**Kick-off: contest robot for university teams**

Student teams enter a contest run on a table-top model farm. They want a two-wheeled line-following robot with an electromagnet, ready to run, so that the term goes into programming. Each team orders one; expect five a year.

**What it does**
- Follows a 20 mm black line at 0.4 m/s and turns on the spot at crossings.
- Reads 40 mm colour patches centred 60 mm to the right of the line, shows the colour on lamps and reports it by radio.
- Takes a 50 g block, a 30 mm cube, off a ledge by its upright steel face, whose middle is 27 mm above the field, and carries it.

**What it must live with**
- Start box 200 x 170 mm; gates 125 mm high. At most 650 g without the block.
- Joints in the field up to 0.5 mm high. It will hit the walls head-on at line speed and must not break.
- The teams' own controller: a DE0-Nano FPGA board, 75 x 49 mm, with two 40-pin headers and one 26-pin header.
- Two hours' running on a two-cell 7.4 V lithium pack, charged in place from the lab's 12 V adapters (5.5 x 2.1 mm plug).
- One switch stops drives and magnet, even with the USB lead in.
- Students trace and replug the wiring between runs, so it must be visible from outside and its plugs must come off by hand. No plug that carries supply may fit the wrong way round.
- Indoors and dry.

**Money and making**
Parts and materials must stay under 200 euros, without the controller, which the team supplies. We are a small electronics workshop: one technician builds each robot by hand in two days, and no order can carry tooling.

The designer's answer:

I start with the driving forces, taken at the limits: 650 g of robot and 50 g of block, 6.9 N in all. If drag is 0.15 of the weight, level running needs 1.03 N, or 11 N mm at each of two 43 mm wheels. The bigger loads are short ones: a board joint, a spin on the spot and a wall.

**Fitting it into the start box**

The electronics need a carrier board of 94 x 142 mm. On a single deck, the battery crosswise behind it makes 142 + 38 = 180 mm, and the magnet with its mount adds 20, which leaves nothing of the 200 allowed. Beside it, 94 + 38 mm between two 19 mm tyres makes 170 mm before any clearance. So I use two decks: motors, battery and sensors below, most of the electronics above.

The decks must be cut without tooling and let students see the wiring. Plywood and aluminium are opaque, and aluminium would also lie close under soldered leads. Polycarbonate would take a wall better but browns and chars under the laser. I choose clear cast acrylic, laser-cut flat.

The wheels set the heights. The axle is 21.5 mm up and the motors are 10 mm high, lying on the lower deck, so its top is at 16.5 mm and its underside at 11.5 mm. The deck is 143 mm wide in front, where the sensors are, and narrows to 93 mm between the wheels. That leaves 2 mm to each tyre's inner face beside the axle.

The battery lies lengthwise between the motors. Crosswise, its 69 mm would run into the motors, whose tags are 57 mm apart. Lengthwise, its 38 mm leaves 9.5 mm on each side for wires.

**Drive**

The motors are bought N20 gearmotors, 70 to 1, rated at 18.7 N mm and 233 rpm and stalling at 75 N mm. One wheel turn rolls 135 mm, so rated speed is 0.52 m/s. A 100 rpm version would give 0.23 m/s and miss the target. The wheels are catalogue parts with hollow hubs that reach over the gearbox, so the tyre's middle is only 3.5 mm outside the gearbox face. A solid hub pushed on in front would put it at least 10 mm out and load the plain output bush with about three times the moment. The motor sits under a bought moulded bracket with two M2 screws.

A 10 mm ball caster 100 mm ahead of the axle is the third support. I estimate the centre of mass 30 mm ahead of the axle, so with the block the ball carries 6.4 x 0.3 + 0.49 x 1.4 = 2.6 N. Climbing a 0.5 mm joint takes 0.48 of that, 1.3 N. With the drag that makes 2.3 N, or 25 N mm a wheel: above the rating for a moment, and a third of stall. The cup's lip clears the floor by 1.5 mm.

**The nose**

The magnet is a bought 20 mm holding magnet rated at 25 N, with its axis 27.5 mm above the floor. Its face leads the deck by 8 mm, so it reaches the block first. After the pick it runs at 60% duty: 0.36 x 25 = 9 N of hold and 0.36 x 1.1 = 0.4 W of heat beside the acrylic. With friction of 0.15, 9 N carries 1.35 N against the block's 0.49 N.

This also makes the magnet the bumper. If plate and deck together give 1 mm for 1,300 N, a robot of the estimated 0.55 kg at 0.4 m/s peaks at 0.4 x √(1.3 million x 0.55) = 340 N. The magnet plate stands upright on the deck, held by two 20 mm tabs cemented into slots; their roots lie 11 mm below the magnet's axis. At 5 mm thick, they see 340 x 11 / 167 = 22 MPa, against about 70 for cast acrylic, and 39 at the motors' free speed of 0.7 m/s. At 3 mm the softer plate would cut the force to about 200 N, but the roots would see 200 x 11 / 60 = 37 MPa, and 64 at free speed, with hardly any margin. So the plate is 5 mm, and both decks come from the same sheet. A window in the plate lets the magnet's leads through.

Three reflective sensors sit behind the caster, 3.9 mm above the floor and 18 mm apart. That is less than the line's width, so anywhere along the row the line is under at least one of them. The colour sensor looks down through a notch in the right wing, 61.5 mm from the centreline.

**The upper storey**

Four pillars hold the decks 45 mm apart. That leaves 17 mm in height between the top of the battery and the underside of the motor plug, which hangs below the carrier. I turn the pillars from 8 mm acetal hexagon; a 5.5 mm standoff in the same plastic, taken as held only at its foot, would be overstressed when the upper storey tries to keep going at a wall.

The carrier could sit straight on the pillars. But the controller plugs in with 106 pins, about 100 N at 1 N each, and over the 126 mm between pillars the 1.6 mm FR4 would sag 5 to 6 mm. The upper deck therefore carries the board at the front, at the rear and on a 7 mm bar between. The rest is windows, because soldered leads stick out 1.4 mm below the board. The bar gives too, so the technician supports it from below while pressing the controller home.

**Power and plugs**

The pack holds 2.2 Ah x 7.4 V = 16.3 Wh. The 5 V loads take 0.58 A, or 3.6 W through a converter at 80%. The motors take 1.6 W. That gives about three hours; an 800 mAh pack would give little over one. The motors are 6 V types, so PWM holds their mean voltage down.

The toggle switch feeds both the motor bridge and the 5 V converter. The controller's header supply pins stay off the 5 V rail, so a USB lead can't keep the magnet or motors alive. The charging socket is tied to the controller's cover and feeds a charger on the carrier. Bridge, charger, fuses and diodes are specified but aren't in the model yet.

Eight crimped plugs are keyed, no two alike. Jumper plugs at the other ends of their leads would leave six ends with supply or its ground without a key, and turned round, the three on the controller and the colour sensor could do harm. So these leads are soldered to their pins at one end, under shrunk sleeves, and have a keyed plug at the other. Leads that carry only signals use plain jumper plugs, which students know and can move; only the radio's has a keyed plug at its carrier end. No wire crosses a moving joint, and since the robot stays dry, I add no seals.

**Building and mending it**

Magnet and plate go into the lower deck first, then caster, sensors, motors, wheels and battery. Leads are soldered to their boards on the bench. The line sensor's signal plug goes on before the pillars and upper deck close the space. The carrier is laid on the upper deck, and the same four screws hold both. The motor plug goes in from the left, between the decks. The controller plugs in with its cover on. Then the plugs of the magnet's switch board and the colour sensor go on through the gap between the decks, and of all the plugs the battery's comes last. To reach the lower deck, unplug the leads between the storeys and undo those four screws.

**Against the brief**

- Speed: met, 0.52 m/s at rated torque.
- Turning on the spot: I estimate 14 to 16 N mm a wheel against 18.7 rated; to be tested.
- Line and patches: met by position; reading to be tested. Three lamps and a radio are fitted.
- Block: height met at 27.5 mm; grip to be tested. The ledge's top is at 27 - 15 = 12 mm, above the deck's underside, so the block may stand at most 8 mm behind the ledge's edge; the buyer must confirm that it does.
- Size: met, 171 x 147 mm and about 110 mm to the top of the wire loops.
- Mass: about 550 g by estimate; to be weighed.
- Floor joints: enough torque by calculation; to be tested.
- Walls: to be tested. There is no separate bumper and no gusset. By calculation the roots of the magnet plate's tabs have a factor of three at line speed, and just under two at the motors' free speed. That leaves out the notch at their square corners; this, the deck round the slots and the pillars' feet must be worked out before release.
- Controller: fits, once the technician has put long pins under its two 40-pin headers and soldered two leads to its pins; the buyer has yet to agree to this work on the teams' boards. Charging plug: fits; charging in place is open until the charger is drawn in and tested.
- Running time: about three hours by calculation; to be tested.
- One switch: met by the circuit as specified, since it cuts the feed to bridge and converter; the bridge and the diode that blocks USB supply must still be placed on the carrier.
- Visible wiring: met, as the leads run above the carrier or between clear, open-sided decks. Plugs off by hand: met on top of the upper storey; the motors' plug and those on the lower deck must be reached through the 45 mm gap, which is to be tested.
- Supply plugs: met. The motors' plug and the eight crimped ones are keyed, and jumper plugs carry only signals.
- Parts cost: not costed; the parts list must be priced against the 200 euros first. Flat-cut sheet and catalogue wheels, motors, brackets and caster serve it.
- Two days' building: to be tested. Screws, push-fits and ready-made modules serve it.

design.py (build123d, millimetres) builds the pieces and their assembly, and ends with product, the parts list, where each made piece names the folder of its shop programs. Its other words: bodies: what moves as one, the first standing still; joins: how the copies of a body hold; joints: a tree, each at 0 in the pose drawn; holds_by: the pair that keeps a setting, or hand, or load; flexible: thin and springy; couples: gears, screws, belts and cables; rolls: how it runs on the floor; cables: drawn only; order: each copy with the way it comes from, and how far; show: about six seconds of the product at work; along: threaded on before the wire is fixed; in_place: wound, tied or threaded where it sits; yearly: how many are made in a year; spec: the ratings, loads, sizes and flows of such a product; drives: what moves each axis; tools: tool points with their payload; unit: two parts of one bought reducer or screw. Part 1 of 3:

FILE: design.py
"""Line-following robot: two acrylic decks, two driven wheels, a ball caster, an electromagnet and an FPGA board.

x points to the robot's left, y to its rear; the origin lies on the floor under the middle of the axle."""

import math
from collections import namedtuple

from build123d import *


UP = (Align.CENTER, Align.CENTER, Align.MIN)
DOWN = (Align.CENTER, Align.CENTER, Align.MAX)
SIDES = (1, -1)  # left, right

# Stock and holes
ACRYLIC_T = 5
PCB_T = 1.6
TAPE_T = 0.15
M3_CLEAR, M2_CLEAR = 3.4, 2.4
M3_BOARD_HOLE, M2_BOARD_HOLE = 3.2, 2.2
M2_NUT_AF, M2_NUT_HEX, M2_NUT_H = 4, 1.6, 2.2  # ISO 10511; the hexagon alone is ISO 4032
WASHER_T = 0.5
PITCH, PIN, PIN_HOLE = 2.54, 0.64, 1.0  # 0.1 inch headers
PIN_GRIP = 0.6  # between the springs of a contact
WIRE_D, PACK_LEAD_D = 1.4, 1.6
WIRE_STEP, FAN_STEPS = 4, 5

# Gearmotor N20: face 12 x 10, shaft 3 with a flat
MOTOR_W, MOTOR_H = 12, 10
GEARBOX_L, CAN_L, CAP_L = 9, 13.5, 1.5
SHAFT_D, SHAFT_FLAT, SHAFT_L = 3, 2.5, 9.3
MOTOR_BOSS_D, MOTOR_BOSS_H = 4, 0.7
MOTOR_FACE_X = 54.5
MOTOR_TAG_X, MOTOR_TAG_L = 3.5, 2
GEAR_MODULE = 0.15
STAGES = ((13, 34), (13, 34), (13, 35), (10, 38))  # pinion and wheel of each stage, 70 to 1
GEAR_PIN_D = 0.8
FIRST_PIN_ANGLE, THIRD_PIN_ANGLE = 35, 215
FIRST_PIN = Vector(GEAR_MODULE * sum(STAGES[0]) / 2, 0).rotate(Axis.Z, FIRST_PIN_ANGLE)
THIRD_PIN = Vector(GEAR_MODULE * sum(STAGES[2]) / 2, 0).rotate(Axis.Z, THIRD_PIN_ANGLE)

# Wheel; along its axis, sizes count from the gearbox's face
WHEEL_D, TYRE_W, TYRE_FROM = 43, 19, -6
TYRE_SHOULDER, TYRE_STRETCH = 4.5, 0.4
TREAD_BLOCKS, TREAD_DEPTH, TREAD_GROOVE, TREAD_SLANT = 18, 0.8, 2, 12
HUB_D, HUB_WALL, HUB_FROM, HUB_TO = 28, 2, -4.5, 11
HUB_DISH, HUB_WEB = 0.8, 1.5
HUB_HOLE_D, HUB_MOUTH_D = 1.8, 3
HUB_BOSS_D, HUB_BOSS_FROM, HUB_SPOKES, HUB_SPOKE_T, HUB_SPOKE_H = 6, 2, 6, 1, 5
HUB_RIB_H, HUB_RIB_W = 1.5, 6  # keeps the tyre on
HUB_GRIP, HUB_GRIP_W, HUB_GRIP_L = 0.04, 0.4, 3  # crush rib on the shaft's flat: the wheel goes on and off with 20 N, and the gearbox bears 30

# Heights
AXLE_Z = WHEEL_D / 2
LOWER_TOP = AXLE_Z - MOTOR_H / 2
LOWER_Z = LOWER_TOP - ACRYLIC_T
PILLAR_L = 45
UPPER_Z = LOWER_TOP + PILLAR_L
CARRIER_Z = UPPER_Z + ACRYLIC_T
CARRIER_TOP = CARRIER_Z + PCB_T

# Lower deck
LOWER_FRONT, WING_HALF, WING_R, FLANK_R, WAIST_HALF = -117, 71.5, 25, 120, 46.5
LOWER_REAR, LOWER_REAR_R = 46, 10

# Upper deck
UPPER_FRONT, UPPER_HALF, UPPER_R = -108, 66.5, 10
UPPER_REAR = 40
WINDOW_HALF, WINDOW_FRONT, WINDOW_R = 59, -90, 3
WINDOW_REAR = -16
BAY_HALF, BAY_FRONT = 26, -101  # clears the pins of the front header and the trimmer
REAR_WINDOW_HALF, REAR_WINDOW_FRONT, REAR_WINDOW_REAR = 44, -9, 20

# Pillars
PILLAR_AF, PILLAR_FOOT_D, PILLAR_FOOT_L, PILLAR_CHAMFER = 8, 7.6, 4, 0.3
PILLAR_THREAD_L, PILLAR_DRILL_D, PILLAR_DRILL_L = 11, 2.5, 14
PILLAR_X, PILLAR_YS = 35, (-96, 30)
PILLARS = [(s * PILLAR_X, y) for y in PILLAR_YS for s in SIDES]

# Electromagnet P20/15 and its plate; heights count from the top of the lower deck
MAGNET_D, MAGNET_L, MAGNET_POLE_D, MAGNET_WALL, MAGNET_H = 20, 15, 8, 1.1, 11
MAGNET_FLOOR, MAGNET_THREAD_L, BOBBIN_WALL, COIL_D, COIL_TO = 2.5, 7, 0.5, 16.6, 12.5
MAGNET_LEAD_Z, MAGNET_LEAD_APART = 3.9, 1.8
MAGNET_RIM_R, MAGNET_RESIN_SUNK = 0.7, 0.5
PLATE_Y, PLATE_W, PLATE_H, PLATE_STRUT, PLATE_HUB_R = -110, 51, 38, 3, 9.5
TOP_WINDOW_HALF, TOP_WINDOW_TOP, TOP_WINDOW_TIP = 18, 32.5, 18.5
SIDE_WINDOW_OUTER, SIDE_WINDOW_INNER = (2, 26.5), (8.5, 15.5)
TAB_X, TAB_W, TAB_PLAY, TAB_RELIEF = 13, 20, 0.4, 0.5

# Motor clamp
CLAMP_L, CLAMP_WALL = 21, 1.7
CLAMP_GAP = 0.5  # under its feet, so that the screws press the roof on the motor
CLAMP_PLAY, CLAMP_LIP_T, CLAMP_LIP_H = 0.1, 1.1, 1.6
EAR_BACK, EAR_Y, EAR_R, EAR_H = 13, 10, 3.5, 4.5
EAR_POCKET, EAR_POCKET_AF = 2, 4.05  # holds an M2 nut against turning
CLAMP_SCREWS = [(s * (MOTOR_FACE_X - EAR_BACK), k * EAR_Y) for s in SIDES for k in SIDES]

# Caster; heights count from the ball's centre
CASTER_Y, CASTER_D, CASTER_LIP = -100, 16, -3.5
CASTER_EAR_X, CASTER_EAR_R = 11, 3.3
CASTER_BORE_D, CASTER_BORE_L = 4.5, 2.6  # for the screws' heads
BALL_D, BALL_PLAY = 10, 0.2
SEAT_D, SEAT_T = 12.4, 3.5
CASTER_TOP = LOWER_Z - BALL_D / 2
CASTER_SCREWS = [(s * CASTER_EAR_X, CASTER_Y) for s in SIDES]

# Battery: two 18650 cells side by side
PACK_W, PACK_H, PACK_L, PACK_Y, SLEEVE_T, PACK_END_R = 38, 19, 69, 11, 0.3, 2
CELL_D, CELL_L = 18.4, 65
LINK_T, INSULATOR_T, PACK_LEAD_APART = 0.15, 1.5, 2.5
PACK_WAIST, PACK_WAIST_R, PACK_WAIST_L = 1.8, 13, 9  # the sleeve shrinks in between the cells at the front end
PACK_PAD_T = 3
PACK_PAD_W, PACK_PAD_L = 30, 62
GUARD_INSET = 2.5  # of protection board and insulator
PACK_TAPE_W, PACK_TAPE_L, PACK_TAPE_Y = 18, 48, -7
PAD_R = 1.5

# Headers, sockets, plugs and terminal blocks
BAR_H, PIN_OUT, PIN_TAIL = 2.54, 6, 3
SOCKET_H, SOCKET_DEEP = 8.5, 6.5
LEAD_SLEEVE_D, LEAD_SLEEVE_L = 2.2, 10  # over a pin and the lead soldered to it
PLUG_H, PLUG_CAVITY, CONTACT_FROM, CONTACT_TO, LATCH_Z, LATCH = 14, 1.6, 0.8, 10, 5, 1.2
BLOCK_PITCH, BLOCK_FRONT, BLOCK_BACK, BLOCK_H, BLOCK_HOLE = 5, 4, 3.9, 10.5, 1.3
BLOCK_SEAM, DOVETAIL_W, DOVETAIL_T, DOVETAIL_H = 0.3, 1.2, 0.6, 6.5
CAGE_W, CAGE_L, CAGE_FROM, CAGE_TO, CAGE_FLOOR = 3.6, 4.8, 1.2, 6.4, 2.4

# Pluggable terminal block MC 1,5/4, 3.81 pitch; sizes along y count from its solder pins
MC_POLES, MC_PITCH, MC_PIN, MC_HOLE, MC_AXIS_Z = 4, 3.81, 0.8, 1.2, 3.5
MC_END, MC_BACK, MC_MOUTH, MC_DEEP, MC_H, MC_WALL = 2.6, 1.2, 8, 6.7, 7.25, 0.8  # socket
MC_PLUG_L, MC_PLUG_H, MC_CAGE_W, MC_CAGE_L = 9.4, 11.1, 2.8, 5

# Keyed sockets and plugs JST XH and PH; sizes across count from the row of pins
Series = namedtuple("Series", "name pitch pin hole end keyed plain wall floor height plugged contact")
XH = Series("XH", 2.5, 0.64, 1.0, 2.45, 2.35, 3.4, 0.75, 2, 7, 9.8, 1.8)
PH = Series("PH", 2.0, 0.5, 0.75, 1.95, 1.7, 2.8, 0.5, 1.2, 6, 8, 1.5)
KEY_W, KEYED_PLAY, KEYED_PIN_OUT, KEYED_CONTACT_FROM, KEYED_CONTACT_L = 0.9, 0.1, 3.6, 0.6, 4.5
# No two are alike, so that each plug fits one socket, one way round; for that, colour and line have a way to spare
KEYED = {"battery socket": (XH, 3), "charge socket": (XH, 2), "colour socket": (XH, 5), "line socket": (PH, 3), "module socket": (XH, 4), "power socket": (PH, 2), "radio socket": (PH, 4), "switch socket": (PH, 5)}

# Line sensor board, turned over under the lower deck
LINE_Y, LINE_W, LINE_L = -76, 52, 30
LINE_EYE_PITCH, LINE_EYE_Y, LINE_EYE_W, LINE_EYE_H, LINE_EYE_HOLE = 18, -9, 7, 6, 0.8  # CNY70
LINE_EYE_X, LINE_EYE_NOTCH = 1.4, (1, 0.5)  # emitter and receiver lie either side of the notches
LINE_SCREW_X, LINE_HEADER_Y = 12, 10
LINE_EYES = [(k * LINE_EYE_PITCH, LINE_EYE_Y) for k in (-1, 0, 1)]
LINE_SCREWS = [(s * LINE_SCREW_X, LINE_Y) for s in SIDES]

# Colour sensor module TCS3200, over a notch in the right wing
COLOUR_X, COLOUR_Y, COLOUR_W, COLOUR_L, COLOUR_HEADER_Y = -61.5, -72.5, 28, 32, 14.3
COLOUR_HOLE_X, COLOUR_HOLE_Y, COLOUR_NOTCH_X = 11.5, 11, -54
COLOUR_STUD_AF, COLOUR_STUD_H = 4.5, 4
COLOUR_SCREWS = [(COLOUR_X + COLOUR_HOLE_X, COLOUR_Y + s * COLOUR_HOLE_Y) for s in SIDES]

# Magnet switch board; places count from its middle
SWITCH_X, SWITCH_Y, SWITCH_W, SWITCH_L, SWITCH_PAD_T = 36.5, -76.3, 27, 27, 2
SWITCH_BLOCK_X = 8.3
SWITCH_SOCKET_XY, MOSFET_XY = (-11.1, -5.5), (-2.5, 6.5)
MOSFET_HOLE, MOSFET_TAB_HOLE, MOSFET_TAB_Y = 1.1, 3.5, 16.66  # TO-220, lying

# Carrier board
CARRIER_HALF, CARRIER_FRONT, CARRIER_REAR, CARRIER_R = 47, -106, 36, 3
WIRE_SLOT_XY, WIRE_SLOT_W, WIRE_SLOT_L = (-29, -83.5), 16, 11
FRONT_HEADER_XY, TRIMMER_XY, TRIMMER_H = (-4.3, -96), (19.3, -96), 4.5
LAMP_X, LAMP_Y, LAMP_PITCH, LAMP_H, LAMP_LEG_PITCH, LAMP_HOLE = 34.5, -39, 15.5, 8.3, 2.159, 0.9
LAMP_POST_PITCH, LAMP_POST_H = 1.1, 3.4
RESISTOR_X, RESISTOR_BEHIND, RESISTOR_PITCH, RESISTOR_D, RESISTOR_L, RESISTOR_HOLE = 37.5, 5, 10.16, 2.5, 6.3, 0.8
CONVERTER_XY, CONVERTER_L, CONVERTER_W, CONVERTER_PIN_INSET = (16.5, 3), 43, 21, 1.9  # LM2596 module
RADIO_XY, RADIO_W, RADIO_L, RADIO_PITCH, RADIO_ROWS, RADIO_HOLE = (-33, -29), 24.4, 27.6, 2, 22, 0.8  # XBee
TOGGLE_XY, TOGGLE_CASE, TOGGLE_BUSH, TOGGLE_PITCH, TOGGLE_THROW = (-14, 9), (13.2, 7.9, 9.7), 9, 4.7, 25
TOGGLE_PIVOT = TOGGLE_CASE[2] + 6.9
MOTOR_BLOCK_XY = (15, -42)
RADIO_SOCKET_XY, COLOUR_SOCKET_XY = (-25, -66), (-38, -66.75)
SUPPLY_Y, BATTERY_SOCKET_X, CHARGE_SOCKET_X, POWER_SOCKET_X = -5, -39, -27.5, -17

# Controller DE0-Nano; places count from its middle
CONTROLLER_XY, CONTROLLER_W, CONTROLLER_L, CONTROLLER_RISE = (5.5, -50), 49, 75.2, 12
GPIO_X, ANALOG_Y, POWER_PINS_XY = 20.32, -33, (-11.5, 33)
USB_X = 4.5  # its plug passes between the converter's capacitor and the charging socket
SPACER_X, SPACER_Y, SPACER_AF, SPACER_L, FOOT_L = 20.5, 34, 4.7, 5, 10
COVER_T, COVER_R, COVER_NOTCH_W, COVER_NOTCH_L = 4, 3, 7.5, 53
COVER_TAPE_X, COVER_TAPE_W, COVER_TAPE_L, COVER_TAPE_FLAP, COVER_TAPE_R = 6.5, 19, 69, (4, 11.5), 2
TIE_W, TIE_T, TIE_HEAD, TIE_BITE, TIE_APART = 2.5, 1, (4.7, 5, 3.6), 0.2, 6  # two cable ties hold the charging socket
JACK_FROM, JACK_TAIL_D, JACK_TAIL_L, JACK_RIBS_L, JACK_D, JACK_L = 12.5, 6, 12, 8.5, 10.4, 25.5  # takes a 5.5 x 2.1 barrel plug
JACK_BEND = 24  # of its soft sleeve, to the rear
CONTROLLER_Z = CARRIER_TOP + CONTROLLER_RISE
COVER_Z = CONTROLLER_Z + PCB_T + SPACER_L


def grid(ways, rows=1, pitch=PITCH, apart=PITCH):
    """Pins about the origin, in rows along x, in the order of their numbers."""
    return [((n - (ways - 1) / 2) * pitch, (r - (rows - 1) / 2) * apart) for n in range(ways) for r in range(rows)]


def spots(place, pins):
    """Where the pins of a part meet the board that it stands on."""
    return [(round(p.X, 4), round(p.Y, 4)) for p in ((place * Pos(*pin)).position for pin in pins)]


ALONG_Y, OVER = Rot(0, 0, 90), Rot(0, 180, 0)
SPACER_HOLES = grid(2, 2, 2 * SPACER_X, 2 * SPACER_Y)
SPACERS = SPACER_HOLES[:3]  # the rear left hole has no screw
TIE_HOLES = [(SPACER_X - k * TIE_APART, SPACER_Y) for k in (0, 1)]
LAMP_PINS = grid(4, pitch=LAMP_LEG_PITCH)
RESISTOR_PINS = grid(2, pitch=RESISTOR_PITCH)
TRIMMER_PINS = [(-2.5, 2.5), (0, -2.5), (2.5, 2.5)]
TOGGLE_PINS = grid(3, pitch=TOGGLE_PITCH)
CONVERTER_PINS = grid(2, 2, CONVERTER_L - 2 * CONVERTER_PIN_INSET, CONVERTER_W - 2 * CONVERTER_PIN_INSET)
RADIO_PINS = grid(10, 2, RADIO_PITCH, RADIO_ROWS)
LINE_EYE_PINS = [(x * LINE_EYE_X, y * PITCH / 2) for x, y in ((-1, 1), (-1, -1), (1, -1), (1, 1))]  # anode, cathode, collector, emitter
MC_PINS = grid(MC_POLES, pitch=MC_PITCH)
KEYED_PINS = {name: grid(ways, pitch=series.pitch) for name, (series, ways) in KEYED.items()}
# GPIO-0 on the left has pin 1 at the USB end, GPIO-1 on the right at the other; the analogue header faces down, so its rows change places
CONTROLLER_HEADERS = [(Pos(GPIO_X, 0) * Rot(0, 0, -90), grid(20, 2)), (Pos(-GPIO_X, 0) * ALONG_Y, grid(20, 2)), (Pos(0, ANALOG_Y), grid(13, 2, apart=-PITCH))]


def keyed(name, place):
    return place, KEYED_PINS[name], KEYED[name][0].hole


# Leaded parts of each board: place on the board, pins, hole
TOP = Pos(0, 0, PCB_T)
ON_CARRIER = {
    **{name: (TOP * Pos(*CONTROLLER_XY) * place, pins, PIN_HOLE) for name, (place, pins) in zip(("left socket", "right socket", "analog socket"), CONTROLLER_HEADERS)},
    "front header": (TOP * Pos(*FRONT_HEADER_XY), grid(10), PIN_HOLE),
    "magnet header": (TOP * Pos(*FRONT_HEADER_XY) * Pos(-4 * PITCH, 1.5 * PITCH), grid(2), PIN_HOLE),
    "line socket": keyed("line socket", TOP * Pos(*FRONT_HEADER_XY) * Pos(4 * PITCH + PH.pitch / 2, 1.5 * PITCH) * Rot(0, 0, 180)),
    "battery socket": keyed("battery socket", TOP * Pos(BATTERY_SOCKET_X, SUPPLY_Y)),
    "charge socket": keyed("charge socket", TOP * Pos(CHARGE_SOCKET_X, SUPPLY_Y)),
    "power socket": keyed("power socket", TOP * Pos(POWER_SOCKET_X, SUPPLY_Y)),
    "radio socket": keyed("radio socket", TOP * Pos(*RADIO_SOCKET_XY) * ALONG_Y),
    "colour socket": keyed("colour socket", TOP * Pos(*COLOUR_SOCKET_XY) * ALONG_Y),
    "motor block": (Pos(*MOTOR_BLOCK_XY) * Rot(0, 0, 180) * OVER, MC_PINS, MC_HOLE),
    "trimmer": (TOP * Pos(*TRIMMER_XY), TRIMMER_PINS, PIN_HOLE),
    "toggle": (TOP * Pos(*TOGGLE_XY) * Rot(0, 0, -90), TOGGLE_PINS, BLOCK_HOLE),
    "converter": (TOP * Pos(*CONVERTER_XY), CONVERTER_PINS, PIN_HOLE),
    "radio": (TOP * Pos(*RADIO_XY) * ALONG_Y, RADIO_PINS, RADIO_HOLE),
    **{f"lamp {k + 2}": (TOP * Pos(LAMP_X, LAMP_Y + k * LAMP_PITCH), LAMP_PINS, LAMP_HOLE) for k in (-1, 0, 1)},
    **{f"resistor {k + 2}": (TOP * Pos(RESISTOR_X, LAMP_Y + k * LAMP_PITCH + RESISTOR_BEHIND), RESISTOR_PINS, RESISTOR_HOLE) for k in (-1, 0, 1)},
}
ON_SWITCH = {
    "block": (TOP * Pos(SWITCH_BLOCK_X, 0) * ALONG_Y, grid(4, pitch=BLOCK_PITCH), BLOCK_HOLE),
    "socket": keyed("switch socket", TOP * Pos(*SWITCH_SOCKET_XY) * ALONG_Y),
    "mosfet": (TOP * Pos(*MOSFET_XY) * Rot(0, 0, 180), grid(3), MOSFET_HOLE),
}
ON_LINE = {
    "header": (Pos(0, LINE_HEADER_Y) * OVER, grid(5), PIN_HOLE),
    **{f"eye {k}": (TOP * Pos(*at), LINE_EYE_PINS, LINE_EYE_HOLE) for k, at in enumerate(LINE_EYES, 1)},
}


# Acrylic


def make_lower_deck():
    wing_y = LOWER_FRONT + WING_R
    waist_y = wing_y + math.sqrt(FLANK_R**2 - (FLANK_R - WING_HALF + WAIST_HALF) ** 2)
    with BuildPart() as deck:
        with BuildSketch() as plan:
            with BuildLine():
                Line((0, LOWER_FRONT), (WING_HALF - WING_R, LOWER_FRONT))
                RadiusArc((WING_HALF - WING_R, LOWER_FRONT), (WING_HALF, wing_y), -WING_R)
                RadiusArc((WING_HALF, wing_y), (WAIST_HALF, waist_y), -FLANK_R)
                Polyline((WAIST_HALF, waist_y), (WAIST_HALF, LOWER_REAR), (0, LOWER_REAR))
                mirror(about=Plane.YZ)
            make_face()
            fillet(plan.vertices().group_by(Axis.Y)[-1].filter_by(lambda v: abs(v.X) > 1), LOWER_REAR_R)
            fillet(plan.vertices().filter_by(lambda v: abs(v.Y - waist_y) < 0.01), ACRYLIC_T)
            with Locations((COLOUR_NOTCH_X, COLOUR_Y)):  # the colour sensor looks through here
                RectangleRounded(COLOUR_W, COLOUR_L + 2, WINDOW_R, align=(Align.MAX, Align.CENTER), mode=Mode.SUBTRACT)
            with Locations(*[(s * TAB_X, PLATE_Y + ACRYLIC_T / 2) for s in SIDES]):
                Rectangle(TAB_W + TAB_PLAY, ACRYLIC_T + TAB_PLAY, mode=Mode.SUBTRACT)
                with GridLocations(TAB_W, ACRYLIC_T, 2, 2):
                    Circle(TAB_RELIEF, mode=Mode.SUBTRACT)
            with Locations((0, LINE_Y + LINE_HEADER_Y)):  # the line sensor's plugs
                RectangleRounded(7 * PITCH, 6, 2, mode=Mode.SUBTRACT)
            with Locations(*[(x, LINE_Y + y) for x, y in LINE_EYES]):  # clear the sensors' leads
                Circle(3, mode=Mode.SUBTRACT)
            with Locations(*PILLARS):
                Circle(M3_CLEAR / 2, mode=Mode.SUBTRACT)
            with Locations(*CLAMP_SCREWS, *CASTER_SCREWS, *LINE_SCREWS, *COLOUR_SCREWS):
                Circle(M2_CLEAR / 2, mode=Mode.SUBTRACT)
        extrude(amount=ACRYLIC_T)
    return deck.part


def make_upper_deck():
    from_front = (Align.CENTER, Align.MIN)
    with BuildPart() as deck:
        with BuildSketch():
            with Locations((0, UPPER_FRONT)):
                RectangleRounded(2 * UPPER_HALF, UPPER_REAR - UPPER_FRONT, UPPER_R, align=from_front)
            with Locations(*PILLARS):
                Circle(M3_CLEAR / 2, mode=Mode.SUBTRACT)
        extrude(amount=ACRYLIC_T)
        with BuildSketch() as windows:
            with Locations((0, WINDOW_FRONT)):
                Rectangle(2 * WINDOW_HALF, WINDOW_REAR - WINDOW_FRONT, align=from_front)
            with Locations((0, BAY_FRONT)):
                Rectangle(2 * BAY_HALF, WINDOW_REAR - BAY_FRONT, align=from_front)
            with Locations((0, REAR_WINDOW_FRONT)):
                Rectangle(2 * REAR_WINDOW_HALF, REAR_WINDOW_REAR - REAR_WINDOW_FRONT, align=from_front)
            fillet(windows.vertices(), WINDOW_R)
        extrude(amount=ACRYLIC_T, mode=Mode.SUBTRACT)
    return deck.part


def make_magnet_plate():
    outer = PLATE_W / 2 - PLATE_STRUT
    with BuildPart() as plate:
        with BuildSketch():
            Rectangle(PLATE_W, PLATE_H, align=(Align.CENTER, Align.MIN))
            with Locations(*[(s * TAB_X, 0) for s in SIDES]):
                Rectangle(TAB_W, ACRYLIC_T, align=(Align.CENTER, Align.MAX))
            with Locations((0, MAGNET_H)):
                Circle(M3_CLEAR / 2, mode=Mode.SUBTRACT)
        extrude(amount=ACRYLIC_T)
        with BuildSketch() as windows:
            Polygon((PLATE_HUB_R, SIDE_WINDOW_INNER[0]), *[(outer, h) for h in SIDE_WINDOW_OUTER], (PLATE_HUB_R, SIDE_WINDOW_INNER[1]), align=None)
            mirror(about=Plane.YZ)
            Polygon((0, TOP_WINDOW_TIP), (TOP_WINDOW_HALF, TOP_WINDOW_TOP), (-TOP_WINDOW_HALF, TOP_WINDOW_TOP), align=None)
            with Locations((0, MAGNET_H)):
                Circle(PLATE_HUB_R, mode=Mode.SUBTRACT)
            fillet(windows.vertices(), 0.3)
        extrude(amount=ACRYLIC_T, mode=Mode.SUBTRACT)
    return plate.part


def make_controller_cover():
    with BuildPart() as cover:
        with BuildSketch():
            RectangleRounded(CONTROLLER_W, CONTROLLER_L, COVER_R)
            with Locations((-CONTROLLER_W / 2, 0)):  # for the jumper plug and the soldered lead on the right header
                RectangleRounded(2 * COVER_NOTCH_W, COVER_NOTCH_L, 1, mode=Mode.SUBTRACT)
            with Locations((POWER_PINS_XY[0], CONTROLLER_L / 2)):  # for the supply lead
                RectangleRounded(7, 14, 1, mode=Mode.SUBTRACT)
            with Locations(*SPACERS, *TIE_HOLES):
                Circle(M3_BOARD_HOLE / 2, mode=Mode.SUBTRACT)
        extrude(amount=COVER_T)
    return cover.part


# Turned piece


def make_pillar():
    point = PILLAR_DRILL_D / 2 / math.tan(math.radians(59))
    with BuildPart() as pillar:
        with BuildSketch():
            RegularPolygon(PILLAR_AF / 2, 6, major_radius=False)
        extrude(amount=PILLAR_L)
        with BuildSketch(Plane.XZ):  # round foot
            r, c = PILLAR_FOOT_D / 2, PILLAR_CHAMFER
            Polygon((r - c, 0), (PILLAR_AF, 0), (PILLAR_AF, PILLAR_FOOT_L), (r, PILLAR_FOOT_L), (r, c), align=None)
        revolve(axis=Axis.Z, mode=Mode.SUBTRACT)
        with BuildSketch(Plane.XZ):  # M3 in each end
            hole = [(0, 0), (1.5, 0), (1.5, PILLAR_THREAD_L), (PILLAR_DRILL_D / 2, PILLAR_THREAD_L), (PILLAR_DRILL_D / 2, PILLAR_DRILL_L), (0, PILLAR_DRILL_L + point)]
            Polygon(*hole, align=None)
            Polygon(*[(r, PILLAR_L - z) for r, z in reversed(hole)], align=None)
        revolve(axis=Axis.Z, mode=Mode.SUBTRACT)
    return pillar.part


# Foam tape


def make_battery_pad():
    with BuildPart() as pad:
        with BuildSketch():
            RectangleRounded(PACK_PAD_W, PACK_PAD_L, PAD_R)
        extrude(amount=PACK_PAD_T)
    return pad.part


def make_board_pad():
    with BuildPart() as pad:
        with BuildSketch():
            RectangleRounded(SWITCH_W, SWITCH_L, PAD_R)
            with Locations((SWITCH_BLOCK_X, 0)):  # slots for the solder joints
                SlotCenterToCenter(3 * BLOCK_PITCH, 3, rotation=90, mode=Mode.SUBTRACT)
            with Locations(MOSFET_XY):
                SlotCenterToCenter(2 * PITCH, 3, mode=Mode.SUBTRACT)
            with Locations((-SWITCH_W / 2, SWITCH_SOCKET_XY[1])):
                RectangleRounded(8, 6 * PH.pitch, 1, mode=Mode.SUBTRACT)
        extrude(amount=SWITCH_PAD_T)
    return pad.part


# Circuit boards, bare


def lead_holes(parts):
    with BuildSketch() as holes:
        for size in sorted({hole for _, _, hole in parts.values()}):
            with Locations(*[at for place, pins, hole in parts.values() if hole == size for at in spots(place, pins)]):
                Circle(size / 2)
    return holes.sketch


def make_carrier_board():
    holes = lead_holes(ON_CARRIER)
    with BuildPart() as board:
        with BuildSketch():
            with Locations((0, CARRIER_FRONT)):
                RectangleRounded(2 * CARRIER_HALF, CARRIER_REAR - CARRIER_FRONT, CARRIER_R, align=(Align.CENTER, Align.MIN))
            with Locations(WIRE_SLOT_XY):
                RectangleRounded(WIRE_SLOT_W, WIRE_SLOT_L, 2, mode=Mode.SUBTRACT)
            with Locations(*PILLARS):
                Circle(M3_BOARD_HOLE / 2, mode=Mode.SUBTRACT)
        extrude(amount=PCB_T)
        extrude(holes, amount=PCB_T, mode=Mode.SUBTRACT)
    return board.part


def make_switch_board():
    holes = lead_holes(ON_SWITCH)
    with BuildPart() as board:
        with BuildSketch():
            RectangleRounded(SWITCH_W, SWITCH_L, 1)
            with Locations(*spots(ON_SWITCH["mosfet"][0], [(0, MOSFET_TAB_Y)])):
                Circle(MOSFET_TAB_HOLE / 2, mode=Mode.SUBTRACT)
        extrude(amount=PCB_T)
        extrude(holes, amount=PCB_T, mode=Mode.SUBTRACT)
    return board.part


def make_line_board():
    holes = lead_holes(ON_LINE)
    with BuildPart() as board:
        with BuildSketch():
            RectangleRounded(LINE_W, LINE_L, 2)
            with GridLocations(2 * LINE_SCREW_X, 0, 2, 1):
                Circle(M2_BOARD_HOLE / 2, mode=Mode.SUBTRACT)
        extrude(amount=PCB_T)
        extrude(holes, amount=PCB_T, mode=Mode.SUBTRACT)
    return board.part


# Bought


def teeth(count, toward, gap=False):
    """A spur gear's outline, with a tooth or a gap at the angle toward."""
    r, step = GEAR_MODULE * count / 2, 360 / count
    flank = [(r - 1.2 * GEAR_MODULE, -0.27), (r + 0.9 * GEAR_MODULE, -0.08), (r + 0.9 * GEAR_MODULE, 0.08), (r - 1.2 * GEAR_MODULE, 0.27)]
    with BuildSketch() as gear:
        Polygon(*[Vector(radius, 0).rotate(Axis.Z, toward + (k + part + gap / 2) * step) for k in range(count) for radius, part in flank], align=None)
    return gear.sketch


def can_section(wall=0):
    with BuildSketch() as section:
        Circle(MOTOR_W / 2 - wall)
        Rectangle(MOTOR_W, MOTOR_H - 2 * wall, mode=Mode.INTERSECT)
    return section.sketch


def make_gearbox_frame():
    with BuildPart() as frame:
        for top, thick in ((0, 0.8), (-4.2, 0.6), (0.8 - GEARBOX_L, 0.8)):
            with BuildSketch(Plane.XY.offset(top)):
                RectangleRounded(MOTOR_W, MOTOR_H, 0.6)
            extrude(amount=-thick)
        with Locations((4.7, -3.7), (-4.7, 3.7)):  # posts
            Cylinder(0.9, GEARBOX_L, align=DOWN)
        with Locations(FIRST_PIN + (0, 0, -GEARBOX_L), THIRD_PIN + (0, 0, -4.8)):
            Cylinder(GEAR_PIN_D / 2, 4.8, align=UP)
        Cylinder(MOTOR_BOSS_D / 2, MOTOR_BOSS_H, align=UP)  # output bush
        Cylinder(SHAFT_D / 2 + 0.02, 2 * GEARBOX_L, mode=Mode.SUBTRACT)
        with GridLocations(9, 0, 2, 1):  # M1.6
            Cylinder(0.8, 0.8, align=DOWN, mode=Mode.SUBTRACT)
    return frame.part


def compound_gear(wheel, pinion, wheel_from, pinion_to):
    with BuildPart() as gear:
        extrude(Pos(0, 0, wheel_from) * wheel, amount=0.8)
        extrude(Pos(0, 0, wheel_from) * pinion, amount=pinion_to - wheel_from)
        Hole(GEAR_PIN_D / 2 + 0.02, 2 * GEARBOX_L)
    return gear.part


def make_first_gear():
    return compound_gear(teeth(STAGES[0][1], FIRST_PIN_ANGLE + 180, True), teeth(STAGES[1][0], FIRST_PIN_ANGLE + 180), -8.1, -4.9)


def make_second_gear():
    return compound_gear(teeth(STAGES[1][1], FIRST_PIN_ANGLE, True), teeth(STAGES[2][0], THIRD_PIN_ANGLE), -5.9, -2.7)


def make_third_gear():
    return compound_gear(teeth(STAGES[2][1], THIRD_PIN_ANGLE + 180, True), teeth(STAGES[3][0], THIRD_PIN_ANGLE + 180), -4.1, -0.9)


def make_output_shaft():
    wheel = teeth(STAGES[3][1], THIRD_PIN_ANGLE, True)
    with BuildPart() as shaft:
        extrude(Pos(0, 0, -2.6) * wheel, amount=1.7)
        with Locations((0, 0, -2.6)):
            Cylinder(SHAFT_D / 2, SHAFT_L + 2.6, align=UP)
            Cylinder(GEAR_PIN_D / 2, 4, align=DOWN)  # the second gear idles on it
        chamfer(shaft.edges().group_by(Axis.Z)[-1], 0.3)
        with Locations((0, SHAFT_FLAT - SHAFT_D / 2, 1)):
            Box(SHAFT_D, SHAFT_D, SHAFT_L, align=(Align.CENTER, Align.MIN, Align.MIN), mode=Mode.SUBTRACT)
    return shaft.part


def make_motor_can():
    outside, inside = can_section(), can_section(0.5)
    with BuildPart() as can:
        extrude(Pos(0, 0, -GEARBOX_L) * outside, amount=-CAN_L)
        extrude(Pos(0, 0, -GEARBOX_L - 1) * inside, amount=1 - CAN_L, mode=Mode.SUBTRACT)
        Hole(0.52, 2 * GEARBOX_L)
    return can.part


def make_motor_magnets():
    inside = can_section(0.5)
    with BuildPart() as magnets:
        extrude(Pos(0, 0, -11.5) * inside, amount=-8)
        Hole(4, 30)
        Box(4.5, MOTOR_H, 60, mode=Mode.SUBTRACT)
    return magnets.part


def make_motor_rotor():
    pinion = teeth(STAGES[0][0], FIRST_PIN_ANGLE)
    with BuildPart() as rotor:
        with BuildSketch(Plane.XY.offset(-12)):  # three poles
            Circle(3.8)
            with PolarLocations(3.8, 3):
                Rectangle(4.4, 1.2, mode=Mode.SUBTRACT)
        extrude(amount=-7)
        with Locations((0, 0, -7.2)):
            Cylinder(0.5, 17.6, align=DOWN)
        with Locations((0, 0, -20.3)):  # commutator
            Cylinder(1.1, 2, align=DOWN)
        extrude(Pos(0, 0, -8.1) * pinion, amount=0.9)
    return rotor.part


def make_motor_winding():
    with BuildPart() as winding:
        with Locations((0, 0, -11.5), (0, 0, -19.5)):  # the coils' heads at both ends of the poles
            with PolarLocations(2.1, 3, start_angle=60):
                Box(1.8, 3, 1)
    return winding.part


def make_motor_cap():
    outside = can_section()
    with BuildPart() as cap:
        extrude(Pos(0, 0, -GEARBOX_L - CAN_L) * outside, amount=-CAP_L)
        with Locations((0, 0, -GEARBOX_L - CAN_L - CAP_L)):
            Cylinder(2.5, 1, align=DOWN)
        Hole(0.52, 30)
        with GridLocations(2 * MOTOR_TAG_X, 0, 2, 1):
            Box(0.3, 1.5, 60, mode=Mode.SUBTRACT)
    return cap.part


def make_motor_tags():
    with BuildPart() as tags:
        with Locations((0, 0, -20.6)):
            with GridLocations(2 * MOTOR_TAG_X, 0, 2, 1):
                Box(0.3, 1.5, GEARBOX_L + CAN_L + CAP_L + MOTOR_TAG_L - 20.6, align=DOWN)
            with Locations(*[(s * 2.35, 0) for s in SIDES]):  # brushes
                Box(2.4, 0.2, 1.2, align=DOWN)
    return tags.part


# Bought: motor clamp, wheel and caster


def make_motor_clamp():
    """x runs along the shaft from the gearbox's face; z = 0 is the deck."""
    room = MOTOR_W + 2 * CLAMP_PLAY
    with BuildPart() as clamp:
        with Locations((-CLAMP_L, 0, CLAMP_GAP)):
            Box(CLAMP_L + CLAMP_PLAY + CLAMP_LIP_T, MOTOR_W + 2 * CLAMP_WALL, MOTOR_H + CLAMP_WALL - CLAMP_GAP, align=(Align.MIN, Align.CENTER, Align.MIN))
        fillet(clamp.edges().filter_by(Axis.X).group_by(Axis.Z)[-1], 1.2)
        with BuildSketch(Plane.XY.offset(CLAMP_GAP)):
            with Locations((-EAR_BACK, 0)):
                SlotCenterToCenter(2 * EAR_Y, 2 * EAR_R, rotation=90)
        extrude(amount=EAR_H - CLAMP_GAP)
        with BuildSketch(Plane.YZ.offset(-CLAMP_L)):  # saddle on the can; its end stops the gearbox
            with Locations((0, MOTOR_H / 2)):
                Circle(room / 2)
                Rectangle(room, MOTOR_H, align=(Align.CENTER, Align.MAX))
            Rectangle(room, 2 * MOTOR_H, mode=Mode.INTERSECT)
        extrude(amount=CLAMP_L, mode=Mode.SUBTRACT)
        with Locations((-GEARBOX_L / 2, 0, 0)):  # hood over the gears
            Box(GEARBOX_L + 2 * CLAMP_PLAY, room, MOTOR_H, align=UP, mode=Mode.SUBTRACT)
        Box(GEARBOX_L, room, MOTOR_H - CLAMP_LIP_H, align=UP, mode=Mode.SUBTRACT)  # leaves the lip in front of the gearbox
        with BuildSketch(Plane.XY.offset(EAR_H)):
            with Locations(*[(-EAR_BACK, s * EAR_Y) for s in SIDES]):
                RegularPolygon(EAR_POCKET_AF / 2, 6, major_radius=False)
        extrude(amount=-EAR_POCKET, mode=Mode.SUBTRACT)
        with Locations(*[(-EAR_BACK, s * EAR_Y, EAR_H) for s in SIDES]):
            Hole(M2_CLEAR / 2)
    return clamp.part


def make_wheel_hub():
    rim, middle, face, flat = HUB_D / 2, TYRE_FROM + TYRE_W / 2, HUB_TO - HUB_DISH, SHAFT_FLAT - SHAFT_D / 2
    with BuildPart() as hub:
        with BuildSketch(Plane.XZ):
            Polygon((0, HUB_BOSS_FROM), (HUB_BOSS_D / 2, HUB_BOSS_FROM), (HUB_BOSS_D / 2, face - HUB_WEB), (rim - HUB_WALL, face - HUB_WEB), (rim - HUB_WALL, HUB_FROM), (rim, HUB_FROM),
                    (rim, middle - HUB_RIB_W / 2), (rim + HUB_RIB_H, middle - HUB_RIB_W / 2 + HUB_RIB_H), (rim + HUB_RIB_H, middle + HUB_RIB_W / 2 - HUB_RIB_H), (rim, middle + HUB_RIB_W / 2),
                    (rim, HUB_TO), (rim - HUB_WALL, HUB_TO), (rim - HUB_WALL - HUB_DISH, face), (0, face), align=None)
        revolve(axis=Axis.Z)
        rim_edges = hub.edges().filter_by(GeomType.CIRCLE).filter_by(lambda e: abs(e.radius - rim) < 0.01).sort_by(Axis.Z)
        chamfer([rim_edges[0], rim_edges[-1]], 0.4)
        with BuildSketch(Plane.XY.offset(face - HUB_WEB)):
            with PolarLocations(0, HUB_SPOKES):
                Rectangle(rim - HUB_WALL / 2, HUB_SPOKE_T, align=(Align.MIN, Align.CENTER))
        extrude(amount=-HUB_SPOKE_H)
        with BuildSketch():  # D bore for the N20's 3 mm shaft; its floor stops on the shaft's tip, and that keeps the hub clear of the clamp
            Circle(SHAFT_D / 2)
            with Locations((0, flat)):
                Rectangle(SHAFT_D, SHAFT_D, align=(Align.CENTER, Align.MIN), mode=Mode.SUBTRACT)
        extrude(amount=SHAFT_L, mode=Mode.SUBTRACT)
        with Locations((0, flat, SHAFT_L)):
            Box(HUB_GRIP_W, 2 * HUB_GRIP, HUB_GRIP_L, align=DOWN)
        with Locations((0, 0, HUB_BOSS_FROM)):  # lead-in
            Cone(SHAFT_D / 2 + 0.4, flat - 0.1, 1, align=UP, mode=Mode.SUBTRACT)
        with Locations((0, 0, face)):
            CounterSinkHole(HUB_HOLE_D / 2, HUB_MOUTH_D / 2, HUB_DISH + 0.1, counter_sink_angle=120)
    return hub.part


def make_tyre():
    bore, middle = HUB_D / 2 - TYRE_STRETCH, TYRE_FROM + TYRE_W / 2
    with BuildPart() as tyre:
        with BuildSketch(Plane.XZ) as tread:
            with Locations((bore + 2, middle)):
                Rectangle(WHEEL_D / 2 - bore - 2, TYRE_W, align=(Align.MIN, Align.CENTER))
            fillet(tread.vertices().group_by(Axis.X)[-1], TYRE_SHOULDER)
            with Locations((WHEEL_D / 2, middle)):
                Rectangle(4, 0.8, mode=Mode.SUBTRACT)
        revolve(axis=Axis.Z)
        for side in SIDES:  # two rows of blocks, half a pitch apart
            with Locations((0, 0, middle)):
                with PolarLocations(WHEEL_D / 2, TREAD_BLOCKS, start_angle=side * 90 / TREAD_BLOCKS):
                    with Locations(Rot(90 - side * (90 - TREAD_SLANT), 0, 0)):
                        Box(7, TREAD_GROOVE, TYRE_W, align=UP, mode=Mode.SUBTRACT)
        with BuildSketch(Plane.XZ) as carcass:
            with Locations((bore, middle)):
                Rectangle(WHEEL_D / 2 - TREAD_DEPTH - bore, TYRE_W, align=(Align.MIN, Align.CENTER))
            fillet(carcass.vertices().group_by(Axis.X)[-1], TYRE_SHOULDER)
            chamfer(carcass.vertices().group_by(Axis.X)[0], 1.4)
            with Locations((bore, middle)):  # groove for the hub's rib
                Trapezoid(HUB_RIB_W, HUB_RIB_H, 45, rotation=-90, align=(Align.CENTER, Align.MIN), mode=Mode.SUBTRACT)
        revolve(axis=Axis.Z)
    return tyre.part


def make_caster_cup():
    with BuildPart() as cup:
        with Locations((0, 0, CASTER_LIP)):
            Cylinder(CASTER_D / 2, CASTER_TOP - CASTER_LIP, align=UP)
        fillet(cup.edges().group_by(Axis.Z)[0], 1.5)
        with BuildSketch():
            SlotCenterToCenter(2 * CASTER_EAR_X, 2 * CASTER_EAR_R)
        extrude(amount=CASTER_TOP)
        Sphere(BALL_D / 2 + BALL_PLAY, mode=Mode.SUBTRACT)
        Cylinder(BALL_D / 2 + BALL_PLAY, CASTER_TOP, align=UP, mode=Mode.SUBTRACT)
        Cylinder(BALL_D / 2 - 0.7, CASTER_TOP, align=DOWN, mode=Mode.SUBTRACT)  # blunts the lip that keeps the ball in
        with Locations((0, 0, CASTER_TOP)):
            Cylinder(SEAT_D / 2, SEAT_T, align=DOWN, mode=Mode.SUBTRACT)
        with Locations(*[(s * CASTER_EAR_X, 0) for s in SIDES]):
            Hole(M2_CLEAR / 2)
            Cylinder(CASTER_BORE_D / 2, CASTER_BORE_L, align=UP, mode=Mode.SUBTRACT)
    return cup.part


def make_caster_seat():
    """The ball runs in a round socket, which has no ramp for it to climb."""
    with BuildPart() as seat:
        with Locations((0, 0, CASTER_TOP)):
            Cylinder(SEAT_D / 2, SEAT_T, align=DOWN)
        with Locations((0, 0, -BALL_PLAY)):
            Sphere(BALL_D / 2 + BALL_PLAY, mode=Mode.SUBTRACT)
    return seat.part


def make_ball():
    with BuildPart() as ball:
        Sphere(BALL_D / 2)
    return ball.part


# Bought: electromagnet, its back on z = 0


def make_magnet_cup():
    with BuildPart() as cup:
        Cylinder(MAGNET_D / 2, MAGNET_L, align=UP)
        fillet(cup.edges().filter_by(GeomType.CIRCLE), MAGNET_RIM_R)
        with BuildSketch(Plane.XY.offset(MAGNET_FLOOR)):
            Circle(MAGNET_D / 2 - MAGNET_WALL)
            Circle(MAGNET_POLE_D / 2, mode=Mode.SUBTRACT)
        extrude(amount=MAGNET_L, mode=Mode.SUBTRACT)
        chamfer(cup.edges().group_by(Axis.Z)[-1].sort_by(SortBy.RADIUS)[0], 0.3)
        Cylinder(1.5, MAGNET_THREAD_L, align=UP, mode=Mode.SUBTRACT)
        with BuildSketch(Plane.YZ.offset(COIL_D / 2)):  # the leads leave here
            with Locations((0, MAGNET_LEAD_Z)):
                SlotCenterToCenter(MAGNET_LEAD_APART, 2.2)
        extrude(amount=3, mode=Mode.SUBTRACT)
    return cup.part


def make_magnet_coil():
    with BuildPart() as coil:
        with BuildSketch(Plane.XY.offset(MAGNET_FLOOR + BOBBIN_WALL)):
            Circle(COIL_D / 2)
            Circle(MAGNET_POLE_D / 2 + BOBBIN_WALL, mode=Mode.SUBTRACT)
        extrude(amount=COIL_TO - MAGNET_FLOOR - BOBBIN_WALL)
    return coil.part


def make_magnet_resin():
    """The bobbin, and the resin that seals it in."""
    pole, wall = MAGNET_POLE_D / 2, MAGNET_D / 2 - MAGNET_WALL
    with BuildPart() as resin:
        with BuildSketch(Plane.XZ):
            Polygon((pole, MAGNET_FLOOR), (COIL_D / 2, MAGNET_FLOOR), (COIL_D / 2, MAGNET_FLOOR + BOBBIN_WALL), (pole + BOBBIN_WALL, MAGNET_FLOOR + BOBBIN_WALL),
                    (pole + BOBBIN_WALL, COIL_TO), (wall, COIL_TO), (wall, MAGNET_L - MAGNET_RESIN_SUNK), (pole, MAGNET_L - MAGNET_RESIN_SUNK), align=None)
        revolve(axis=Axis.Z)
    return resin.part


# Bought: battery pack, lying along y about its middle

CELLS = [(s * (PACK_W - PACK_H) / 2, 0) for s in SIDES]
CELL_FROM = SLEEVE_T - PACK_L / 2 + INSULATOR_T + LINK_T
GUARD_Y = CELL_FROM + CELL_L + LINK_T
PACK_OUTLET = Pos(0, GUARD_Y + PCB_T / 2, 0) * Rot(0, -90, 0)  # the leads leave to the right
PACK_LEADS = grid(3, pitch=PACK_LEAD_APART)  # plus, thermistor, minus


def pack_body(inset):
    """The pack's outside, or the room that lies inset from it."""
    with BuildPart() as body:
        with BuildSketch(Plane.XZ):
            SlotOverall(PACK_W - 2 * inset, PACK_H - 2 * inset)
        extrude(amount=PACK_L / 2 - inset, both=True)
        fillet(body.faces().filter_by(Axis.Y).edges(), PACK_END_R - inset)
        for side in SIDES:
            with Locations(Location((0, -PACK_L / 2, side * (PACK_H / 2 + PACK_WAIST_R - PACK_WAIST)), (side * math.degrees(math.atan2(PACK_WAIST, PACK_WAIST_L)), 0, 0))):
                Cylinder(PACK_WAIST_R + inset, 4 * PACK_WAIST_L, rotation=(90, 0, 0), mode=Mode.SUBTRACT)
    return body.part


def make_battery_sleeve():
    outside, room = pack_body(0), pack_body(SLEEVE_T)
    with BuildPart() as sleeve:
        add(outside)
        add(room, mode=Mode.SUBTRACT)
        with Locations(*[PACK_OUTLET * Pos(*at) for at in PACK_LEADS]):
            Cylinder(1.1, PACK_W, align=UP, mode=Mode.SUBTRACT)
    return sleeve.part


def make_battery_cells():
    with BuildPart() as cells:
        with BuildSketch(Plane.XZ.offset(-CELL_FROM)):
            with Locations(*CELLS):
                Circle(CELL_D / 2)
        extrude(amount=-CELL_L)
        chamfer(cells.edges().filter_by(GeomType.CIRCLE), 0.5)
    return cells.part


def make_battery_links():
    with BuildPart() as links:
        with Locations((0, CELL_FROM - LINK_T / 2, 0)):  # joins the cells in series
            Box(PACK_W - 12, LINK_T, 7)
        with Locations(*[(x, GUARD_Y - LINK_T / 2, 0) for x, _ in CELLS]):
            Box(8, LINK_T, 7)
    return links.part


def make_battery_guard():
    with BuildPart() as guard:
        with BuildSketch(Plane.XZ.offset(-GUARD_Y)):
            SlotOverall(PACK_W - 2 * GUARD_INSET, PACK_H - 2 * GUARD_INSET)
        extrude(amount=-PCB_T)
    return guard.part


def make_battery_insulator():
    with BuildPart() as insulator:
        with BuildSketch(Plane.XZ.offset(LINK_T - CELL_FROM)):
            SlotOverall(PACK_W - 2 * GUARD_INSET, PACK_H - 2 * GUARD_INSET)
        extrude(amount=INSULATOR_T)
    return insulator.part


# Bought: headers, sockets, jumper plugs and terminal blocks. Rows lie along x; z = 0 is what they stand on


def square_pins(pins, low, high, side=PIN):
    with BuildPart() as part:
        with Locations(*[(x, y, low) for x, y in pins]):
            Box(side, side, high - low, align=UP)
    return part.part


def strip(ways, rows, height):
    """A plastic strip, grooved between its ways."""
    with BuildPart() as part:
        Box(ways * PITCH - 0.1, rows * PITCH - 0.1, height, align=UP)
        with GridLocations(PITCH, rows * PITCH, ways - 1, 2):
            Box(0.35, 0.35, height, rotation=(0, 0, 45), align=UP, mode=Mode.SUBTRACT)
    return part.part


def make_header_bar(ways):
    with BuildPart() as bar:
        add(strip(ways, 1, BAR_H))
        with Locations(*grid(ways)):
            Box(PIN, PIN, BAR_H, align=UP, mode=Mode.SUBTRACT)
    return bar.part


def make_header_pin():
    with BuildPart() as pin:
        with Locations((0, 0, -PIN_TAIL)):
            Box(PIN, PIN, PIN_TAIL + BAR_H + PIN_OUT, align=UP)
        chamfer(pin.faces().filter_by(Axis.Z).edges(), 0.15)
    return pin.part


def make_socket_strip(ways):
    with BuildPart() as socket:
        add(strip(ways, 2, SOCKET_H))
        with Locations(*grid(ways, 2)):
            Box(PIN, PIN_GRIP, SOCKET_H, align=UP, mode=Mode.SUBTRACT)
    return socket.part


def make_socket_contacts(ways):
    return square_pins(grid(ways, 2), -PIN_TAIL, SOCKET_H - SOCKET_DEEP)


def make_plug_housing(ways):
    with BuildPart() as housing:
        add(strip(ways, 1, PLUG_H))
        with Locations(*grid(ways)):
            Box(1, 1, PLUG_H, align=UP, mode=Mode.SUBTRACT)
            with Locations((0, 0, CONTACT_FROM)):
                Box(PLUG_CAVITY, PLUG_CAVITY, PLUG_H, align=UP, mode=Mode.SUBTRACT)
            with Locations((0, -PITCH / 2, LATCH_Z)):  # window for the contact's latch
                Box(LATCH, PITCH / 2, LATCH, mode=Mode.SUBTRACT)
    return housing.part


def make_plug_contact():
    with BuildPart() as contact:
        with Locations((0, 0, CONTACT_FROM)):
            Box(PLUG_CAVITY, PLUG_CAVITY, CONTACT_TO - CONTACT_FROM, align=UP)
        with Locations((0, -PLUG_CAVITY / 2, LATCH_Z)):
            Box(LATCH, 0.7, LATCH)
        Box(PIN, PIN_GRIP, PIN_OUT + 1, align=UP, mode=Mode.SUBTRACT)
    return contact.part

def make_block_housing(poles):
    """Two-pole blocks, dovetailed together. The wires enter from -y."""
    section = [(-BLOCK_FRONT, 0), (BLOCK_BACK, 0), (BLOCK_BACK, 7), (BLOCK_BACK - 1.2, BLOCK_H), (1.4 - BLOCK_FRONT, BLOCK_H), (-BLOCK_FRONT, 7)]
    with BuildPart() as housing:
        with BuildSketch(Plane.YZ):
            Polygon(*section, align=None)
        extrude(amount=poles * BLOCK_PITCH / 2, both=True)
        with BuildSketch(Plane.YZ):  # seam
            Polygon(*section, align=None)
            offset(amount=-BLOCK_SEAM, mode=Mode.SUBTRACT)
        extrude(amount=BLOCK_SEAM / 2, both=True, mode=Mode.SUBTRACT)
        with Locations((-poles * BLOCK_PITCH / 2, BLOCK_BACK - DOVETAIL_W)):  # dovetail for a further block
            Box(2 * DOVETAIL_T, DOVETAIL_W, DOVETAIL_H, align=UP)
        with Locations(*grid(poles, pitch=BLOCK_PITCH)):
            with Locations((0, CAGE_L / 2, CAGE_FROM)):
                Box(CAGE_W, 2 * CAGE_L, CAGE_TO - CAGE_FROM, align=(Align.CENTER, Align.MAX, Align.MIN), mode=Mode.SUBTRACT)
            with Locations((0, 0, CAGE_TO)):
                Cylinder(1.75, BLOCK_H, align=UP, mode=Mode.SUBTRACT)
            Cylinder(0.5, CAGE_FROM, align=UP, mode=Mode.SUBTRACT)
    return housing.part


def make_block_clamp():
    with BuildPart() as clamp:
        with Locations((0, 0, CAGE_FROM)):
            Box(CAGE_W, CAGE_L, CAGE_TO - CAGE_FROM, align=UP)
            Cylinder(0.5, CAGE_FROM + PIN_TAIL, align=DOWN)
        with Locations((0, 0, CAGE_FLOOR)):
            Box(CAGE_W - 1, CAGE_L, 3, align=UP, mode=Mode.SUBTRACT)
        with Locations((0, 0, CAGE_FLOOR + WIRE_D)):  # screw, down on the wire
            Cylinder(1.2, 3, align=UP)
        with Locations((0, 0, CAGE_TO)):
            Cylinder(1.65, 3, align=UP)
        with Locations((0, 0, CAGE_TO + 3)):
            Box(4, 0.6, 1.6, mode=Mode.SUBTRACT)
    return clamp.part


# Bought: keyed sockets and plugs. Two ribs of the plug run in slots of the socket's +y wall; z = 0 is the board


def keyed_plan(series, ways, inset):
    with BuildSketch() as plan:
        with Locations((0, (series.keyed - series.plain) / 2)):
            Rectangle((ways - 1) * series.pitch + 2 * (series.end - inset), series.keyed + series.plain - 2 * inset)
    return plan.sketch


def make_keyed_socket(series, ways):
    outside, inside, pins = keyed_plan(series, ways, 0), keyed_plan(series, ways, series.wall), grid(ways, pitch=series.pitch)
    with BuildPart() as socket:
        extrude(outside, amount=series.height)
        extrude(Pos(0, 0, series.floor) * inside, amount=series.height, mode=Mode.SUBTRACT)
        chamfer(socket.faces().sort_by(Axis.Z)[-1].inner_wires()[0].edges(), 0.3)
        with Locations(*[(x, series.keyed, series.floor) for x, _ in (pins[0], pins[-1])]):
            Box(KEY_W + 2 * KEYED_PLAY, 4 * series.wall, series.height, align=UP, mode=Mode.SUBTRACT)
        with Locations(*pins):
            Box(series.pin, series.pin, series.floor, align=UP, mode=Mode.SUBTRACT)
    return socket.part


def make_keyed_pin(series):
    with BuildPart() as pin:
        with Locations((0, 0, -PIN_TAIL)):
            Box(series.pin, series.pin, PIN_TAIL + series.floor + KEYED_PIN_OUT, align=UP)
        chamfer(pin.faces().filter_by(Axis.Z).edges(), 0.15)
    return pin.part


def make_keyed_plug(series, ways):
    body, grip, pins = keyed_plan(series, ways, series.wall + KEYED_PLAY), keyed_plan(series, ways, 0), grid(ways, pitch=series.pitch)
    with BuildPart() as plug:
        extrude(Pos(0, 0, series.floor) * body, amount=series.plugged - series.floor)
        extrude(Pos(0, 0, series.plugged) * grip, amount=-0.8)
        with Locations(*[(x, series.keyed - series.wall, series.floor) for x, _ in (pins[0], pins[-1])]):
            Box(KEY_W, 2 * series.wall, series.plugged - series.floor, align=UP)
        with Locations(*pins):
            Box(series.hole, series.hole, series.plugged, align=UP, mode=Mode.SUBTRACT)
            with Locations((0, 0, series.floor + KEYED_CONTACT_FROM)):
                Box(series.contact, series.contact, series.plugged, align=UP, mode=Mode.SUBTRACT)
    return plug.part


def make_keyed_contact(series):
    with BuildPart() as contact:
        with Locations((0, 0, series.floor + KEYED_CONTACT_FROM)):
            Box(series.contact, series.contact, KEYED_CONTACT_L, align=UP)
            Box(series.pin, series.pin - PIN + PIN_GRIP, KEYED_PIN_OUT, align=UP, mode=Mode.SUBTRACT)
    return contact.part


# Bought: pluggable terminal block. The plug and its wires come from -y; z = 0 is the board

MC_AXIS = Pos(0, -MC_MOUTH, MC_AXIS_Z) * Rot(90, 0, 0)  # z leaves the socket's mouth


def block_nose(play):
    """The plug's nose; scallops on one side key it."""
    with BuildSketch(Plane.XZ.offset(MC_MOUTH)) as nose:
        with Locations((0, MC_H / 2)):
            Rectangle((MC_POLES - 1) * MC_PITCH + 2 * (MC_END - MC_WALL - play), MC_H - 2 * (MC_WALL + play))
        with Locations(*[(x, MC_WALL) for x, _ in grid(MC_POLES - 1, pitch=MC_PITCH)]):
            Circle(MC_WALL + play, mode=Mode.SUBTRACT)
    return nose.sketch


def make_block_pin():
    with BuildPart() as pin:
        with Locations((0, MC_PIN / 2, MC_AXIS_Z + MC_PIN / 2)):
            Box(MC_PIN, MC_PIN, MC_AXIS_Z + MC_PIN / 2 + PIN_TAIL, align=(Align.CENTER, Align.MAX, Align.MAX))
            Box(MC_PIN, MC_MOUTH - 1, MC_PIN, align=(Align.CENTER, Align.MAX, Align.MAX))
    return pin.part


def make_block_socket():
    room, pin = block_nose(0), make_block_pin()
    with BuildPart() as socket:
        with Locations((0, MC_BACK)):
            Box((MC_POLES - 1) * MC_PITCH + 2 * MC_END, MC_BACK + MC_MOUTH, MC_H, align=(Align.CENTER, Align.MAX, Align.MIN))
        extrude(room, amount=MC_DEEP, dir=(0, 1, 0), mode=Mode.SUBTRACT)
        with Locations(*MC_PINS):
            add(pin, mode=Mode.SUBTRACT)
    return socket.part


def make_block_plug_clamp():
    with BuildPart() as clamp:
        with Locations(MC_AXIS):
            Box(2 * MC_PIN, 2 * MC_PIN, MC_DEEP - 1, align=DOWN)  # contact
            Box(MC_PIN, MC_PIN - PIN + PIN_GRIP, MC_DEEP, align=DOWN, mode=Mode.SUBTRACT)
            Box(MC_CAGE_W, MC_CAGE_W + 1, MC_CAGE_L + 1, align=UP)
            with Locations((0, 0, 1)):
                Box(MC_CAGE_W - 1, WIRE_D, MC_CAGE_L, align=UP, mode=Mode.SUBTRACT)
        with Locations((0, -MC_MOUTH - 1 - MC_CAGE_L / 2, MC_AXIS_Z + WIRE_D / 2)):  # screw, down on the wire
            Cylinder(MC_CAGE_W / 2 - 0.1, MC_CAGE_L, align=UP)
            with Locations((0, 0, MC_CAGE_L)):
                Box(MC_CAGE_W, 0.5, 1.4, mode=Mode.SUBTRACT)
    return clamp.part


def make_block_plug():
    nose, rear = block_nose(KEYED_PLAY), -MC_MOUTH - MC_PLUG_L
    with BuildPart() as plug:
        with BuildSketch(Plane.YZ):
            Polygon((-MC_MOUTH, 0.4), (-MC_MOUTH, MC_PLUG_H), (rear + 2.5, MC_PLUG_H), (rear, MC_H), (rear, 0.4), align=None)
        extrude(amount=MC_POLES * MC_PITCH / 2, both=True)
        extrude(nose, amount=MC_DEEP - KEYED_PLAY, dir=(0, 1, 0))
        with Locations(*[Pos(*at) * MC_AXIS for at in MC_PINS]):
            Box(2 * MC_PIN, 2 * MC_PIN, MC_DEEP, align=DOWN, mode=Mode.SUBTRACT)
            Box(MC_CAGE_W, MC_CAGE_W + 1, MC_PLUG_L, align=UP, mode=Mode.SUBTRACT)
        with Locations(*[(x, -MC_MOUTH - 1 - MC_CAGE_L / 2, MC_AXIS_Z) for x, _ in MC_PINS]):
            Cylinder(MC_CAGE_W / 2 - 0.05, MC_PLUG_H, align=UP, mode=Mode.SUBTRACT)
    return plug.part


# Bought: leaded parts of the boards


def make_lamp_lens():
    frame = make_lamp_legs()
    with BuildPart() as lens:
        with Locations((0, 0, LAMP_H)):
            Cylinder(2.9, 1, align=UP)
            Cylinder(2.5, 8.6, align=UP)
        fillet(lens.edges().group_by(Axis.Z)[-1], 2.4)
        add(frame, mode=Mode.SUBTRACT)
    return lens.part


def make_lamp_legs():
    with BuildPart() as legs:
        with BuildSketch(Plane.XZ):
            for (foot, _), (head, _) in zip(LAMP_PINS, grid(4, pitch=LAMP_POST_PITCH)):
                way = [(foot, -PIN_TAIL), (foot, 0.5), (head, LAMP_H - 2), (head, LAMP_H + LAMP_POST_H)]
                Polygon(*[(x + 0.25, z) for x, z in way], *[(x - 0.25, z) for x, z in reversed(way)], align=None)
            with Locations((-LAMP_POST_PITCH / 2, LAMP_H + LAMP_POST_H)):  # the cathode's anvil, inside the lens
                Polygon((-0.25, 0), (0.25, 0), (1.9, 0.6), (1.9, 1.4), (-0.8, 1.4), (-0.8, 0.6), align=None)
        extrude(amount=0.25, both=True)
    return legs.part
